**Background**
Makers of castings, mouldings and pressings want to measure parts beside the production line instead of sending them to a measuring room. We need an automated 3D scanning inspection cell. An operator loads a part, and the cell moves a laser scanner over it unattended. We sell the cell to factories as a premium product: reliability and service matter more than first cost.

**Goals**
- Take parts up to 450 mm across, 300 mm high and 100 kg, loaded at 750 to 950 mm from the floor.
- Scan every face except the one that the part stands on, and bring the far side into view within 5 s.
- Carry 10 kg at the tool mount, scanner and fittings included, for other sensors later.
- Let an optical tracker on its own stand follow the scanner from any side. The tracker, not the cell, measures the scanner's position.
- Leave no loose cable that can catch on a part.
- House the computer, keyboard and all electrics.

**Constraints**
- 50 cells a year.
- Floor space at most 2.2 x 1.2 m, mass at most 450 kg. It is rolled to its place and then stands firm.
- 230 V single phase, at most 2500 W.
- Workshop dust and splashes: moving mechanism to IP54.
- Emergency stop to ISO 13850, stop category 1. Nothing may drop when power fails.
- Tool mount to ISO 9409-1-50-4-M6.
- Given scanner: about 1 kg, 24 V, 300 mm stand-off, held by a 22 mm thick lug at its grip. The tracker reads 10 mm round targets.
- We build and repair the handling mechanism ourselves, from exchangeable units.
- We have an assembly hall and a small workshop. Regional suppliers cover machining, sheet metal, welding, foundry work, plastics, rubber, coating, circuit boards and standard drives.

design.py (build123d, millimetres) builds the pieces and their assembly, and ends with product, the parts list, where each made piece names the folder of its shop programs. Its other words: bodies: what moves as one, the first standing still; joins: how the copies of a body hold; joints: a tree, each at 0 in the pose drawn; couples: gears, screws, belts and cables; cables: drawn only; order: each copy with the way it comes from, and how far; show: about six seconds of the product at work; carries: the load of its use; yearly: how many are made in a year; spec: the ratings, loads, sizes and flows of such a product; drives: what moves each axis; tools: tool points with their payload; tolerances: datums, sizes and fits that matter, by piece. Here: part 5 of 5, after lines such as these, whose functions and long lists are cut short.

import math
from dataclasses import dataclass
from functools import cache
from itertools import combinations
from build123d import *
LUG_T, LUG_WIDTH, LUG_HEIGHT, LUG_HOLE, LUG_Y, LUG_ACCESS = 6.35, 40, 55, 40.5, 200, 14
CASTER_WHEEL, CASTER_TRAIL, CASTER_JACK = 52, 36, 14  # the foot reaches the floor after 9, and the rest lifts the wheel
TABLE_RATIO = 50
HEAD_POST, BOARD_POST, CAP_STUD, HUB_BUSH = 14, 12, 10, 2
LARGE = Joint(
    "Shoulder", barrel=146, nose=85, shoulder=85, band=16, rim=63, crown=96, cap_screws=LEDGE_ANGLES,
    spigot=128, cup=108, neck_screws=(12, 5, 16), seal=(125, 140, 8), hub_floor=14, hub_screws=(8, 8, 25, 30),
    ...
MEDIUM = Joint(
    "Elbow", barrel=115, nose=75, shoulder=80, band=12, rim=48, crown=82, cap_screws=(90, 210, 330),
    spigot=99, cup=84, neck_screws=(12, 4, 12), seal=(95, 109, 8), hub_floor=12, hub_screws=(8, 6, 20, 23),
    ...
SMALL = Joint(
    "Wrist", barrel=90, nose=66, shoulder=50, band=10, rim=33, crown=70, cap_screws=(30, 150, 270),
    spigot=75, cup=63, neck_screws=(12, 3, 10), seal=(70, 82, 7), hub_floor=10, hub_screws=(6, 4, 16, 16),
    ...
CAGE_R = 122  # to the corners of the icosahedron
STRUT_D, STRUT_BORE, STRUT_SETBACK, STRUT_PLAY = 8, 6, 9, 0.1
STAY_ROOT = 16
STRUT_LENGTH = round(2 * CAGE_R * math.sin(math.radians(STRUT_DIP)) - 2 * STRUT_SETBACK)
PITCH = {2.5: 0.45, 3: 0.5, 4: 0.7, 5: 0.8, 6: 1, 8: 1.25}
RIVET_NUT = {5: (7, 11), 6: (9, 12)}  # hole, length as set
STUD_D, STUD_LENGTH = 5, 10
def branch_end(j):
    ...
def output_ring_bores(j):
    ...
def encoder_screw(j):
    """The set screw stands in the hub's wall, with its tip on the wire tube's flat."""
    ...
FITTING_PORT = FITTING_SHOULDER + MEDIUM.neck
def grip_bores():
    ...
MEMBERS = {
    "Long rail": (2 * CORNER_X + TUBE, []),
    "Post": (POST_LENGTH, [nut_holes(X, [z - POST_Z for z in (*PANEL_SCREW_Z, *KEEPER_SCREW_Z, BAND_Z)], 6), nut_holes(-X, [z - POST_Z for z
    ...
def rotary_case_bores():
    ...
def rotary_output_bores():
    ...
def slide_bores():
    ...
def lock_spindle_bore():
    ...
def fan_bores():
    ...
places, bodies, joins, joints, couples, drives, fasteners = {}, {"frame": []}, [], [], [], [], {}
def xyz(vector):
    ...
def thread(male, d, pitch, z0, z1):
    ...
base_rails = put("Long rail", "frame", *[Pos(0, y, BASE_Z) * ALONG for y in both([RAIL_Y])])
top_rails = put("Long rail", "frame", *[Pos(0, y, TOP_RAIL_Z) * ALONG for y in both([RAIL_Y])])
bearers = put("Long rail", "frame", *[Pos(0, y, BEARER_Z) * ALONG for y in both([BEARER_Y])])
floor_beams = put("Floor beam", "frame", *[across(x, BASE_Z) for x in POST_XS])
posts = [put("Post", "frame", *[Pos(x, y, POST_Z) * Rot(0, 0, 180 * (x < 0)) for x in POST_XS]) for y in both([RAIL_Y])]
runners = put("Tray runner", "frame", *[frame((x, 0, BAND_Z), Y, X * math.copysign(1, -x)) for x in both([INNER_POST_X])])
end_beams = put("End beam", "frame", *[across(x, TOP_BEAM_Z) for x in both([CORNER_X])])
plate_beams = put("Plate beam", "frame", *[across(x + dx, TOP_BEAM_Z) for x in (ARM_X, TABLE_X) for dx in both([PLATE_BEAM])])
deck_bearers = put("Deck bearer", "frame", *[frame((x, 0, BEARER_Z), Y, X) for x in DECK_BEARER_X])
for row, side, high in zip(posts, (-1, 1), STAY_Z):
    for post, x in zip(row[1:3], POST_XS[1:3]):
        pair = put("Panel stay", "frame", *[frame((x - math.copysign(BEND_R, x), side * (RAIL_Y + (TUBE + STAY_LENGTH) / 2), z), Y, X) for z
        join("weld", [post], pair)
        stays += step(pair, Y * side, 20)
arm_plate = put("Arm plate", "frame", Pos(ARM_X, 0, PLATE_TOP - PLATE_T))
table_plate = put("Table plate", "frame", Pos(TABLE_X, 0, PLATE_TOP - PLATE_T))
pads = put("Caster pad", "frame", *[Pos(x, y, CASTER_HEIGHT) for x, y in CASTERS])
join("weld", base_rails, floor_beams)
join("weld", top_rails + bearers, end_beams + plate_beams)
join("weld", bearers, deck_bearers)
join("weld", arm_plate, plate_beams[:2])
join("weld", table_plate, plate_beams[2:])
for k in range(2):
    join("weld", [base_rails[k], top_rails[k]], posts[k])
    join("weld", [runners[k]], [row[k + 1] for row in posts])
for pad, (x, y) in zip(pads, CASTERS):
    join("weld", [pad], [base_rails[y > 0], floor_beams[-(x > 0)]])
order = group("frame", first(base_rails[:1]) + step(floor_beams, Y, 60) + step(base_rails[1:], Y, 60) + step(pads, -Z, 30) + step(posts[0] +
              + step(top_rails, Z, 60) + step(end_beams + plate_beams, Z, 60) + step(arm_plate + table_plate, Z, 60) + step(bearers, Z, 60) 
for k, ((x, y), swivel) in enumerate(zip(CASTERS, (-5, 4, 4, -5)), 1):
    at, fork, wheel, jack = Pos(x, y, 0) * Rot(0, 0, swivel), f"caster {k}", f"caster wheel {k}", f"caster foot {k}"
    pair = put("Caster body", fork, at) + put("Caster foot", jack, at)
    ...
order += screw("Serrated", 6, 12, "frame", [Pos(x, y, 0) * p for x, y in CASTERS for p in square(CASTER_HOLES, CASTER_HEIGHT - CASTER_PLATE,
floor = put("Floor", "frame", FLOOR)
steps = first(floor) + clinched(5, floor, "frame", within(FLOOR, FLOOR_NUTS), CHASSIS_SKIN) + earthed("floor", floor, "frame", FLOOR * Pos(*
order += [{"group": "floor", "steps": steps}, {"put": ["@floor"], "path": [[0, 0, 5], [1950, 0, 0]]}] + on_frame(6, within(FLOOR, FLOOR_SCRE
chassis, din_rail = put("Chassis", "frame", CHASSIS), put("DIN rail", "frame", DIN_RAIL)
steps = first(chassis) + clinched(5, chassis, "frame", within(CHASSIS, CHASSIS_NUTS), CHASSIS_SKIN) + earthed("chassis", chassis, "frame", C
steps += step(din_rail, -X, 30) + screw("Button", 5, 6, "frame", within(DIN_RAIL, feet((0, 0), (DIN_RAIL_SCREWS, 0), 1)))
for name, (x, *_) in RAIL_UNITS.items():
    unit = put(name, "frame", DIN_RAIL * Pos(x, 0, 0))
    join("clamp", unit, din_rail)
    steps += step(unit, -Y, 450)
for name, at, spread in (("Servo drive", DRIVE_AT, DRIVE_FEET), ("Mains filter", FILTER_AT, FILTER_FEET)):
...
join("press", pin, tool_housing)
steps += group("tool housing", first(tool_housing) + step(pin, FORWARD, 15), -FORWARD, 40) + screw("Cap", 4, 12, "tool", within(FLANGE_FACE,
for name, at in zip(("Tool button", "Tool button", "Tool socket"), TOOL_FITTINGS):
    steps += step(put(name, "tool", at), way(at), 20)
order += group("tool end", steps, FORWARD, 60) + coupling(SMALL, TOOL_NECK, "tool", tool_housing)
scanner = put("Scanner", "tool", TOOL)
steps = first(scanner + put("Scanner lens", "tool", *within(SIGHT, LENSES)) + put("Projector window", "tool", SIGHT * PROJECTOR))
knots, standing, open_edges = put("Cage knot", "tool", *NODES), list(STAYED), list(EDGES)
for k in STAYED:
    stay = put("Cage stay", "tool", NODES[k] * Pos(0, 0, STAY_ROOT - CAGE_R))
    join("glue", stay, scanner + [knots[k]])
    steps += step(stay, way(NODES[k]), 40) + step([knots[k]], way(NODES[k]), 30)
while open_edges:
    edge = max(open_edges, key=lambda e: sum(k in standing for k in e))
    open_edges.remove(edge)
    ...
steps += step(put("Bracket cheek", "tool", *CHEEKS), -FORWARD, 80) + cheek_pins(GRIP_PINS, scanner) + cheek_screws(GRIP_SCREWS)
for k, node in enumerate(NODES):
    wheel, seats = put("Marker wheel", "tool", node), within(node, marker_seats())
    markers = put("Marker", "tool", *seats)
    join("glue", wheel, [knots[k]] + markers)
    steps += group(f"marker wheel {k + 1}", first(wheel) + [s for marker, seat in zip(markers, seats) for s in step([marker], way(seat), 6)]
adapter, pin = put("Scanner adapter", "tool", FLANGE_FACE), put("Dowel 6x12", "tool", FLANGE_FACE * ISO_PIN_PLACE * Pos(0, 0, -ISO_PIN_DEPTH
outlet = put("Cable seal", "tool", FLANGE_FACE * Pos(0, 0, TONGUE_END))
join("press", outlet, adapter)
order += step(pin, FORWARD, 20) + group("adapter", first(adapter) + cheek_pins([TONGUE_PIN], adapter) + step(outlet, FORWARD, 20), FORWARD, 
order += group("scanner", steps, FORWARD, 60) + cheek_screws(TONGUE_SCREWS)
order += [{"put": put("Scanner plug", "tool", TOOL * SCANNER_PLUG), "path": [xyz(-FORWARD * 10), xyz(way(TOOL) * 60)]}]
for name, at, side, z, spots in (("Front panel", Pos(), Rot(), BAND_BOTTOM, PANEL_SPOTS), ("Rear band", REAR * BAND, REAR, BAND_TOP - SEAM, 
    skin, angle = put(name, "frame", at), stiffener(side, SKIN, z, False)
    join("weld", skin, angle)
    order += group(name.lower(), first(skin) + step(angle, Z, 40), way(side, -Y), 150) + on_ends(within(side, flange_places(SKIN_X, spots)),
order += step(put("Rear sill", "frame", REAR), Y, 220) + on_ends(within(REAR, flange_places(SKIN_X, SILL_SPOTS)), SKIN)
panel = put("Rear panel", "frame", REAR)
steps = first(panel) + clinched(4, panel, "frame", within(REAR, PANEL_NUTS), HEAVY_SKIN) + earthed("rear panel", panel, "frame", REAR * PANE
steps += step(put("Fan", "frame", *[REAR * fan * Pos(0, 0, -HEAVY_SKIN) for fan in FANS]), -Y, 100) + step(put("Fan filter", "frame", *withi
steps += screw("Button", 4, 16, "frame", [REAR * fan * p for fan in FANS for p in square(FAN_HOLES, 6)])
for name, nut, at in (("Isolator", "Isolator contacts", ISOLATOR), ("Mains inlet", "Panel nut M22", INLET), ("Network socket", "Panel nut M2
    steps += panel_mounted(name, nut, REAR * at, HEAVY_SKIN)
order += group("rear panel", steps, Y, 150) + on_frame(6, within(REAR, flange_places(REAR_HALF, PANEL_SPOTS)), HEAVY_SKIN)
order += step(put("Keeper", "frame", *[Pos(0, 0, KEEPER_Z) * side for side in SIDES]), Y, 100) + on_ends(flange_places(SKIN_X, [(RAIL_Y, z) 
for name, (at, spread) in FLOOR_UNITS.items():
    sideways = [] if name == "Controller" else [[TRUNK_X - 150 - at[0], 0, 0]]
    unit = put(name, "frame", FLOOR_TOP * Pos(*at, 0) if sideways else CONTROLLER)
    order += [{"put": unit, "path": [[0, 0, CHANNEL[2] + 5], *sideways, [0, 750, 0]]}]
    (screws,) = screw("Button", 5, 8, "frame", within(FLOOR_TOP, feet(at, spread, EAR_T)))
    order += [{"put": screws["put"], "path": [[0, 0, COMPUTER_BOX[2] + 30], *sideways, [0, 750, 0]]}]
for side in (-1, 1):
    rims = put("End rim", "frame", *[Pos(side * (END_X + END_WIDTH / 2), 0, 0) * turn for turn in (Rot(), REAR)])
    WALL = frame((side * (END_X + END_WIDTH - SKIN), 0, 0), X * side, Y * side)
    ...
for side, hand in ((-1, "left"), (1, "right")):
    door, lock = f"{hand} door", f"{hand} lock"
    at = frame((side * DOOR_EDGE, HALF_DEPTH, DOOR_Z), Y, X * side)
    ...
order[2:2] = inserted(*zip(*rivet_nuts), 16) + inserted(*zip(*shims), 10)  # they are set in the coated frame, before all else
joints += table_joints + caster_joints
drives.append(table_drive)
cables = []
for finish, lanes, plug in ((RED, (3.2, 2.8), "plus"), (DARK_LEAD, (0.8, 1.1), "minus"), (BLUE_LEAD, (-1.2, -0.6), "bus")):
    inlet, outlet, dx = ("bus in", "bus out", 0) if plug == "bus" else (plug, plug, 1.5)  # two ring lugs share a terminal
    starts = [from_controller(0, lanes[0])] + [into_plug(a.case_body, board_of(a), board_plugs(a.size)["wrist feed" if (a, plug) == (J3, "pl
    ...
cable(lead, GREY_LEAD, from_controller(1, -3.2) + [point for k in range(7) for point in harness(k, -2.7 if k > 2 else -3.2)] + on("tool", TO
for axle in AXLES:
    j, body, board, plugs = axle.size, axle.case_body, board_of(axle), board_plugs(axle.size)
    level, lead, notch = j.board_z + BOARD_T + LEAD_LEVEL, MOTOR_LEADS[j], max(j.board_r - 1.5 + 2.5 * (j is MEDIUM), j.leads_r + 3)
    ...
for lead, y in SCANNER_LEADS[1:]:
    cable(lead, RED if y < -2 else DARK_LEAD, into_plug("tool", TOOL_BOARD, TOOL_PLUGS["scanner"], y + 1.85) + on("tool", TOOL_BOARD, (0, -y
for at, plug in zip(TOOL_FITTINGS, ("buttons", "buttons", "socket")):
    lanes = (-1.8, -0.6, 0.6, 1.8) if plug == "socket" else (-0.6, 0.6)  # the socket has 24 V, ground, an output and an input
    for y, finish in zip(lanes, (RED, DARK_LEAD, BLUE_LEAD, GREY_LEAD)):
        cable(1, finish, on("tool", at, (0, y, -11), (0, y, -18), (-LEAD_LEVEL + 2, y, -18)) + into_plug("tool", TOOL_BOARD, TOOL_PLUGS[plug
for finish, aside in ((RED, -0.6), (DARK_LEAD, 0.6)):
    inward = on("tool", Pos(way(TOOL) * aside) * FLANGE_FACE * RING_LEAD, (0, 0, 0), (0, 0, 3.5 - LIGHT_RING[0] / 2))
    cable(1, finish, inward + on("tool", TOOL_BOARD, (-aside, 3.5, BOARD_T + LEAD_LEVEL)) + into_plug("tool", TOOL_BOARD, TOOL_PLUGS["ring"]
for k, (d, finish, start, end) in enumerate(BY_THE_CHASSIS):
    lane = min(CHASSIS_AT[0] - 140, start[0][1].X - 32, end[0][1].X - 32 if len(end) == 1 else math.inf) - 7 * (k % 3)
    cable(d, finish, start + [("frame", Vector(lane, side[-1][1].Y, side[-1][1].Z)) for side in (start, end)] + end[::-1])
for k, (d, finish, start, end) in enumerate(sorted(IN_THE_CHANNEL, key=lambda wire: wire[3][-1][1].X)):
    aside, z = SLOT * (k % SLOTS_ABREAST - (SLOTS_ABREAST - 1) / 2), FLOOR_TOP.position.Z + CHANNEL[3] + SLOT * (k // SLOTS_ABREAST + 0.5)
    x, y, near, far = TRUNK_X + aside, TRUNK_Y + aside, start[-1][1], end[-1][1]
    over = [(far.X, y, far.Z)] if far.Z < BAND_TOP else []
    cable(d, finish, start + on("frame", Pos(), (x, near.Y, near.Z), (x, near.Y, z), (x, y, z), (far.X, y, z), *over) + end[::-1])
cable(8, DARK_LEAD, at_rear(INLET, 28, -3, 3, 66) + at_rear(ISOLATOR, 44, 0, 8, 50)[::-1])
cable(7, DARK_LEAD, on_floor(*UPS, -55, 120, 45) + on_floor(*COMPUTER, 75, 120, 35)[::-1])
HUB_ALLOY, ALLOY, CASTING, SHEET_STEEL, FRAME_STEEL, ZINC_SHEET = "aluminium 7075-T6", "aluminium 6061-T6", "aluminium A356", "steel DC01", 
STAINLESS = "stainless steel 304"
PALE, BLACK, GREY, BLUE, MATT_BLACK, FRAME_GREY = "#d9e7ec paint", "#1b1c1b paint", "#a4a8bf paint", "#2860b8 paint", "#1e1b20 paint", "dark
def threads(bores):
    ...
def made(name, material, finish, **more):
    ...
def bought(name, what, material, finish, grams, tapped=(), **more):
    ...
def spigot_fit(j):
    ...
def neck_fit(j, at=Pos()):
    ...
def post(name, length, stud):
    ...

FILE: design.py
def joint_pieces(j, watts, moment, gear_grams, motor_grams):
    n, (bore, outside, thickness, free, _) = j.name, j.disc_spring
    disc = f"three nested disc springs {outside} x {bore} x {thickness / 3:.1f}, {free} free" if j is SMALL else f"disc spring DIN 2093 C {outside} x {bore} x {thickness}, {free} free"
    gear = f"strain wave reducer size {j.gear_size}, {j.ratio}:1, hollow, high-torque type, with crossed roller bearing for {moment} N m"
    encoder = f"dual absolute encoder 3.3 V, 17 and 19 bit, {2 * j.board_post_r + 8} mm, with its own ball bearing, bore {j.wire_tube[0]}"
    motor = f"frameless torque motor {j.stator[0]} x {j.stator[2]}, 48 V {watts} W"
    return {
        **made(f"{n} housing", CASTING, GREY, inside="aluminium"), **made(f"{n} cap", "resin", BLUE), **made(f"{n} gasket", "foam", "black rubber"),
        **made(f"{n} band", "silicone", "#2860b8 plastic"), **made(f"{n} hub", HUB_ALLOY, "aluminium"), **made(f"{n} wire tube", STAINLESS, "stainless steel"),
        **made(f"{n} rotor shaft", "alloy steel 42CrMo4", "steel"), **made(f"{n} end plate", ALLOY, "aluminium"), **made(f"{n} star wheel", "spring steel", "steel"),
        **made(f"{n} clutch washer", "phosphor bronze", "bronze"), **made(f"{n} retainer", STAINLESS, "stainless steel"),
        **bought(f"{n} clutch shim", f"shim ring {j.drive_d} x {j.drive_d + 8}, 0.3 to 0.9 as needed", "spring steel", "steel", 1),
        **bought(f"{n} V-ring", f"V-ring seal for a shaft of {j.wire_tube[0]}, NBR", "rubber NBR", "black rubber", 0.6),
        **bought(f"{n} disc spring", disc, "spring steel", "blackened steel", round(0.006 * (outside ** 2 - bore ** 2) * thickness, 1)),
        **bought(f"{n} circlip", f"circlip DIN 471 {j.drive_d} x {j.circlip[1]}", "spring steel", "blackened steel", 1.2, flexible=True),
        **bought(f"{n} wave washer", f"wave spring washer for a bearing of {j.bearing[2]}, 3 free, 60 N", "spring steel", "steel", 0.8),
        **bought(f"{n} hub bush", f"rubber grommet {j.wire_tube[1] + 4} x {j.wire_tube[1]}", "rubber", "black rubber", 0.5),
        **bought(f"{n} output ring", gear, "steel", "steel", gear_grams[0], threads(output_ring_bores(j))),
        **bought(f"{n} bearing ring", gear, "steel", "blackened steel", gear_grams[1]),
        **bought(f"{n} circular spline", gear, "steel", "steel", gear_grams[2]),
        **bought(f"{n} flexspline", gear, "steel", "steel", gear_grams[3]),
        **bought(f"{n} wave generator", gear, "steel", "steel", gear_grams[4]),
        **bought(f"{n} stator", motor, "steel", "copper", round(0.8 * motor_grams)), **bought(f"{n} rotor", motor, "steel", "nickel", round(0.2 * motor_grams)),
        f"{n} bearing inner ring": {"bought": f"BEARING {j.bearing[0]}"}, f"{n} bearing outer ring": {"bought": f"BEARING {j.bearing[0]}"},  # sealed, 2RS, with clearance C3, as both rings of the front one are pressed
        **bought(f"{n} lip seal", "rotary lip seal {} x {} x {} NBR".format(*j.seal), "rubber NBR", "black rubber", j.seal[0] // 4),
        **bought(f"{n} motor encoder", f"magnetic encoder ring, 17 bit, bore {j.drive_d}", "steel", "blackened steel", j.star_r ** 2 // 40),
        **bought(f"{n} output encoder", encoder, "steel", "blackened steel", j.star_r ** 2 // 40, threads([encoder_screw(j)])),
        **bought(f"{n} read head", encoder, "FR4", "green plastic", j.board_post_r // 2 + 4),
        **post(f"{n} cap post", j.cap_post, CAP_STUD),
    }


ROTARY, SERVO_MOTOR = f"hollow rotary table gearbox, 200 frame, {TABLE_RATIO}:1, with home sensor, sealed to IP54", "AC servo motor 230 V 400 W, 60 frame, with encoder, sealed to IP54"
CASTER, SCANNER = f"levelling caster, 52 wheel, 250 kg, foot travel {CASTER_JACK}", "blue laser scanner head 24 V 20 W, class 2"
SLIDE, HINGE, CAM_LOCK = "ball bearing drawer slide 350, full extension, with end stops and hold-in detent", "cabinet hinge 60 x 50 with 110 degree stop", "quarter-turn lock with keyed wing knob"
BRAKE, STOP = "brake solenoid 48 V 3 W with return spring and hardened 5 mm plunger", "emergency stop button 22 mm, twist release"
PANEL_THREAD, NUT_THREAD = [thread(True, 22, 1, 0, -14)], [thread(False, 22, 1, 0, -13)]
VIEWS = [(-3, 31, -28, 38, -3, 0), (-22, 8, 18, 91, -34, 30), (-3, -12, 62, 125, 2, 90), (8, 14, 12, 86, 16, -30), (0, 0, 0, 0, 0, 0)]

product = {
    "name": "Automated 3D scanning inspection cell",
    "yearly": 50,

    "pieces": {
        **{name: spec for member in MEMBERS for name, spec in made(member, FRAME_STEEL, FRAME_GREY).items()},
        **made("Arm plate", FRAME_STEEL, FRAME_GREY), **made("Table plate", FRAME_STEEL, FRAME_GREY), **made("Caster pad", FRAME_STEEL, FRAME_GREY),
        **made("Floor", ZINC_SHEET, "zinc steel"), **made("Chassis", ZINC_SHEET, "zinc steel"),
        **made("Hood", SHEET_STEEL, PALE), **made("Hood end", SHEET_STEEL, PALE), **made("Stiffener", FRAME_STEEL, PALE), **made("Front panel", SHEET_STEEL, PALE),
        **made("Rear sill", SHEET_STEEL, PALE), **made("Rear panel", SHEET_STEEL, PALE), **made("Door", SHEET_STEEL, PALE), **made("Keeper", SHEET_STEEL, "zinc steel"),
        **made("Front band", SHEET_STEEL, BLACK), **made("Rear band", SHEET_STEEL, BLACK), **made("Tray", SHEET_STEEL, BLACK), **made("Tray front", SHEET_STEEL, BLACK),
        **made("End rim", SHEET_STEEL, BLACK), **made("End wall", SHEET_STEEL, BLACK), **made("End lug", FRAME_STEEL, BLACK),
        **made("Platter", ALLOY, MATT_BLACK), **made("Table hub", ALLOY, MATT_BLACK), **made("Deck ring", "aluminium 5052-H32", MATT_BLACK),
        **joint_pieces(LARGE, 950, 430, (1090, 710, 890, 120, 390), 1050),
        **joint_pieces(MEDIUM, 650, 200, (490, 330, 440, 65, 175), 700),
        **joint_pieces(SMALL, 210, 64, (130, 255, 200, 35, 60), 250),
        **made("Shoulder grey band", "silicone", "#a4a8bf plastic", like="Shoulder band"),
        **made("Wrist grey band", "silicone", "#a4a8bf plastic", like="Wrist band"),
        **made("Arm drive board", "FR4", "green plastic"), **made("Wrist drive board", "FR4", "green plastic"), **made("Tool board", "FR4", "green plastic"),
        **made("Foot", ALLOY, "aluminium"), **made("Upper arm flare", ALLOY, GREY), **made("Upper arm tube", "aluminium 6063-T6", GREY),
        **made("Elbow fitting", CASTING, GREY), **made("Forearm tube", "aluminium 6063-T6", GREY), **made("Forearm collar", ALLOY, GREY),
        **made("Tool housing", ALLOY, MATT_BLACK), **made("Tool flange", ALLOY, MATT_BLACK), **bought("Light ring", "LED ring 89 mm, opal, 24 V 1 W", "PC", "white plastic", 5),
        **made("Scanner adapter", ALLOY, MATT_BLACK), **made("Bracket cheek", ALLOY, MATT_BLACK), **made("Cage knot", ALLOY, MATT_BLACK), **made("Marker wheel", ALLOY, MATT_BLACK),
        **bought("Scanner", SCANNER, "PC-ABS", "#1e1b20 plastic", 950, threads(grip_bores())), **bought("Scanner lens", SCANNER, "glass", "#27324a plastic", 4),
        **bought("Projector window", SCANNER, "glass", "#27324a plastic", 5),
        **bought("Scanner plug", "screw plug M5, 4 poles, 60 V 1 A", "brass", "nickel", 3, [thread(True, 5, 0.5, 0, -4.5)]),
        **bought("Cable seal", "slit rubber sealing insert 9.5 for three leads", "rubber", "black rubber", 0.5),
        **bought("Cage strut", f"carbon fibre tube 8 x 6, cut to {STRUT_LENGTH}", "carbon fibre", "#26242c plastic", 4),
        **bought("Cage stay", f"carbon fibre tube 8 x 6, cut to {CAGE_R - STRUT_SETBACK - STAY_ROOT}", "carbon fibre", "#26242c plastic", 3),
        **bought("Marker", "self-adhesive retroreflective target 10 mm", "PET", "#dcd8e0 plastic", 0.1),
        **bought("Solenoid", BRAKE, "steel", "zinc steel", 18), **bought("Plunger", BRAKE, "steel", "steel", 6), **bought("Wire bush", "rubber grommet 12 x 9.6", "rubber", "black rubber", 0.3),
        **bought("Lead bush", "rubber grommet 9.5 x 7.7", "rubber", "black rubber", 0.2), **bought("Earth lug", "earth ring lug M5 with toothed lock washer", "brass", "nickel", 2),
        **post("Post M3x5", 5, 5), **post("Post M3x12", 12, 5), **post("Post M3x14", 14, 5),
        **bought("Tool button", "push button M8 24 V", "stainless steel", "stainless steel", 6, [thread(True, 8, 1, 0, -11)]),
        **bought("Tool socket", "M8 socket, 8 poles, 24 V 1.5 A", "brass", "nickel", 6, [thread(True, 8, 1, 0, -11)]),
        **bought("Rotary table case", ROTARY, "aluminium", "blackened steel", 4200, threads([rotary_case_bores()])), **bought("Home sensor", ROTARY, "ABS", "black plastic", 15),
        **bought("Rotary table output", ROTARY, "steel", "steel", 4600, threads([rotary_output_bores()])), **bought("Rotary table input", ROTARY, "steel", "steel", 260),
        **bought("Servo case", SERVO_MOTOR, "aluminium", "black paint", 1160), **bought("Servo shaft", SERVO_MOTOR, "steel", "steel", 140),
        **bought("Caster plate", CASTER, "steel", "zinc steel", 260), **bought("Caster body", CASTER, "aluminium", "#a9a795 paint", 400), **bought("Caster wheel", CASTER, "PA6", "#33332f plastic", 55),
        **bought("Thumb wheel", CASTER, "PA6", "#6b2f33 plastic", 15), **bought("Caster foot", CASTER, "rubber", "black rubber", 20),
        **bought("Slide outer", SLIDE, "steel", "zinc steel", 250), **bought("Slide inner", SLIDE, "steel", "zinc steel", 200, threads([slide_bores()])),
        **bought("Fixed leaf", HINGE, "zinc", "black paint", 45), **bought("Door leaf", HINGE, "zinc", "black paint", 40),
        **bought("Lock body", CAM_LOCK, "zinc", "chrome", 35, PANEL_THREAD), **bought("Lock spindle", CAM_LOCK, "zinc", "chrome", 35, threads([lock_spindle_bore()])),
        **bought("Lock cam", "cam 35 for quarter-turn lock", "steel", "zinc steel", 16),
        **bought("Panel nut M22", "panel nut M22 x 1", "brass", "nickel", 7, [thread(False, 22, 1, 0, -4)]), **bought("Panel nut M19", "panel nut M19 x 1", "brass", "nickel", 6, [thread(False, 19, 1, 0, -4)]),
        **bought("Stop button", STOP, "PA6", "#b8322a plastic", 20, PANEL_THREAD), **bought("Stop mushroom", STOP, "PA6", "#c8235a plastic", 12),
        **bought("Stop contacts", "contact block, two normally closed, 24 V 3 A, with ring nut", "PA6", "black plastic", 28, NUT_THREAD),
        **bought("Start button", "metal push button 19 mm, 24 V 1 A", "stainless steel", "stainless steel", 25, [thread(True, 19, 1, 0, -18)]),
        **bought("Isolator", "rotary isolator handle 22 mm", "PA6", "red plastic", 40, PANEL_THREAD),
        **bought("Isolator contacts", "isolator switch block, two poles, 230 V 20 A, with ring nut", "PA6", "grey plastic", 60, NUT_THREAD),
        **bought("Mains inlet", "mains inlet, three poles, 230 V 16 A", "PA6", "blue plastic", 30, PANEL_THREAD), **bought("Network socket", "RJ45 panel coupler 22 mm", "PA6", "black plastic", 20, PANEL_THREAD),
        **bought("Fan", "fan 120 x 38, 24 V 5 W", "PBT-GF30", "black plastic", 260, threads([fan_bores()])), **bought("Fan filter", "fan filter grille 120", "ABS", "light grey plastic", 45),
        **bought("Controller", "robot controller 230 V, 48 V 25 A out, fused, with braking resistor, and safety board with a 48 V 1 A safety line", "steel", "black paint", 13600),
        **bought("Computer", "industrial computer 230 V 400 W", "steel", "dark grey paint", 9000), **bought("UPS", "uninterruptible supply 230 V 1000 VA, with its own fuses", "steel", "black paint", 11000),
        **bought("Servo drive", "servo drive 230 V 400 W with safe torque off", "ABS", "light grey plastic", 900), **bought("Mains filter", "mains filter 230 V 16 A", "steel", "zinc steel", 250),
        **bought("DIN rail", "top-hat rail EN 60715 35 x 7.5", "steel", "zinc steel", 140), **bought("Terminal block", "rail terminal blocks with earth terminals, 230 V 20 A, clip on", "PA6", "grey plastic", 130),
        **bought("Breaker", "residual-current circuit breaker with overcurrent trip 230 V 16 A 30 mA, clip on", "PA6", "white plastic", 220), **bought("Power supply", "power supply 230 V to 24 V 5 A, clip on", "aluminium", "aluminium", 600),
        **bought("Safety relay", "two-channel safety relay 24 V with instant and 1 s delayed contacts, clip on", "PA6", "yellow plastic", 190), **bought("Contactor", "contactor 230 V 9 A, coil 24 V, clip on", "PA6", "grey plastic", 320),
        **bought("Network switch", "network switch, 5 ports, 24 V 3 W, clip on", "steel", "dark grey paint", 250),
        **{name: spec for d, (_, length) in RIVET_NUT.items() for name, spec in bought(f"Rivet nut M{d}", f"knurled rivet nut M{d} with flush head", "steel", "zinc steel", round(1.6 * (d - 4), 1), [thread(False, d, PITCH[d], -3.5, -length)]).items()},
        **bought("Frame shim", "self-adhesive steel shim pack 7 x 18, 0.5 to 4 as needed", "steel", "zinc steel", 3.4), **bought("Blanking plug", f"rubber blanking plug for a hole of {LUG_ACCESS}", "rubber", "black rubber", 1.5),
        **bought("Cable channel", "open PVC cable channel 80 x 40, self-adhesive", "PVC", "grey plastic", 150),
        "Clinch nut M4": {"bought": "CLINCH M4"}, "Clinch nut M5": {"bought": "CLINCH M5"}, "Earth stud": {"bought": f"STUD M{STUD_D}x{STUD_LENGTH}"}, "Earth nut": {"bought": f"ISO4032 M{STUD_D}"},
        **{name: {"bought": name.replace("Dowel", "ISO2338")} for name in places if name.startswith("Dowel")},
        **fasteners,
    },
    "tolerances": {
        **{f"{j.name} hub": spigot_fit(j) for j in (LARGE, MEDIUM, SMALL)}, "Upper arm flare": spigot_fit(LARGE), "Forearm collar": spigot_fit(SMALL),
        **{f"{j.name} housing": neck_fit(j, branch_end(j)) for j in (LARGE, SMALL)}, "Foot": neck_fit(LARGE), "Tool housing": neck_fit(SMALL),
        "Elbow fitting": neck_fit(MEDIUM, Pos(0, 0, FITTING_PORT)),
    },
    "bodies": bodies,
    "joins": joins,
    "joints": joints,
    "couples": couples,
    "drives": drives,
    "tools": [{"on": "Tool flange-1", "at": xyz(TOOL.position), "payload_kg": 10}],
    "cables": cables,
    "order": order,
    "carries": [{"on": ["Platter-1"], "newtons": 1000}],
    "show": [{"move": {"turntable": 72 * (k + 1), **{axle.name: angle for axle, angle in zip(AXLES, view)}}, "seconds": 1.4} for k, view in enumerate(VIEWS)],
    "spec": {"grams": 355000, "size": [1990, None, None], "volts": 230, "watts": 2500},
}
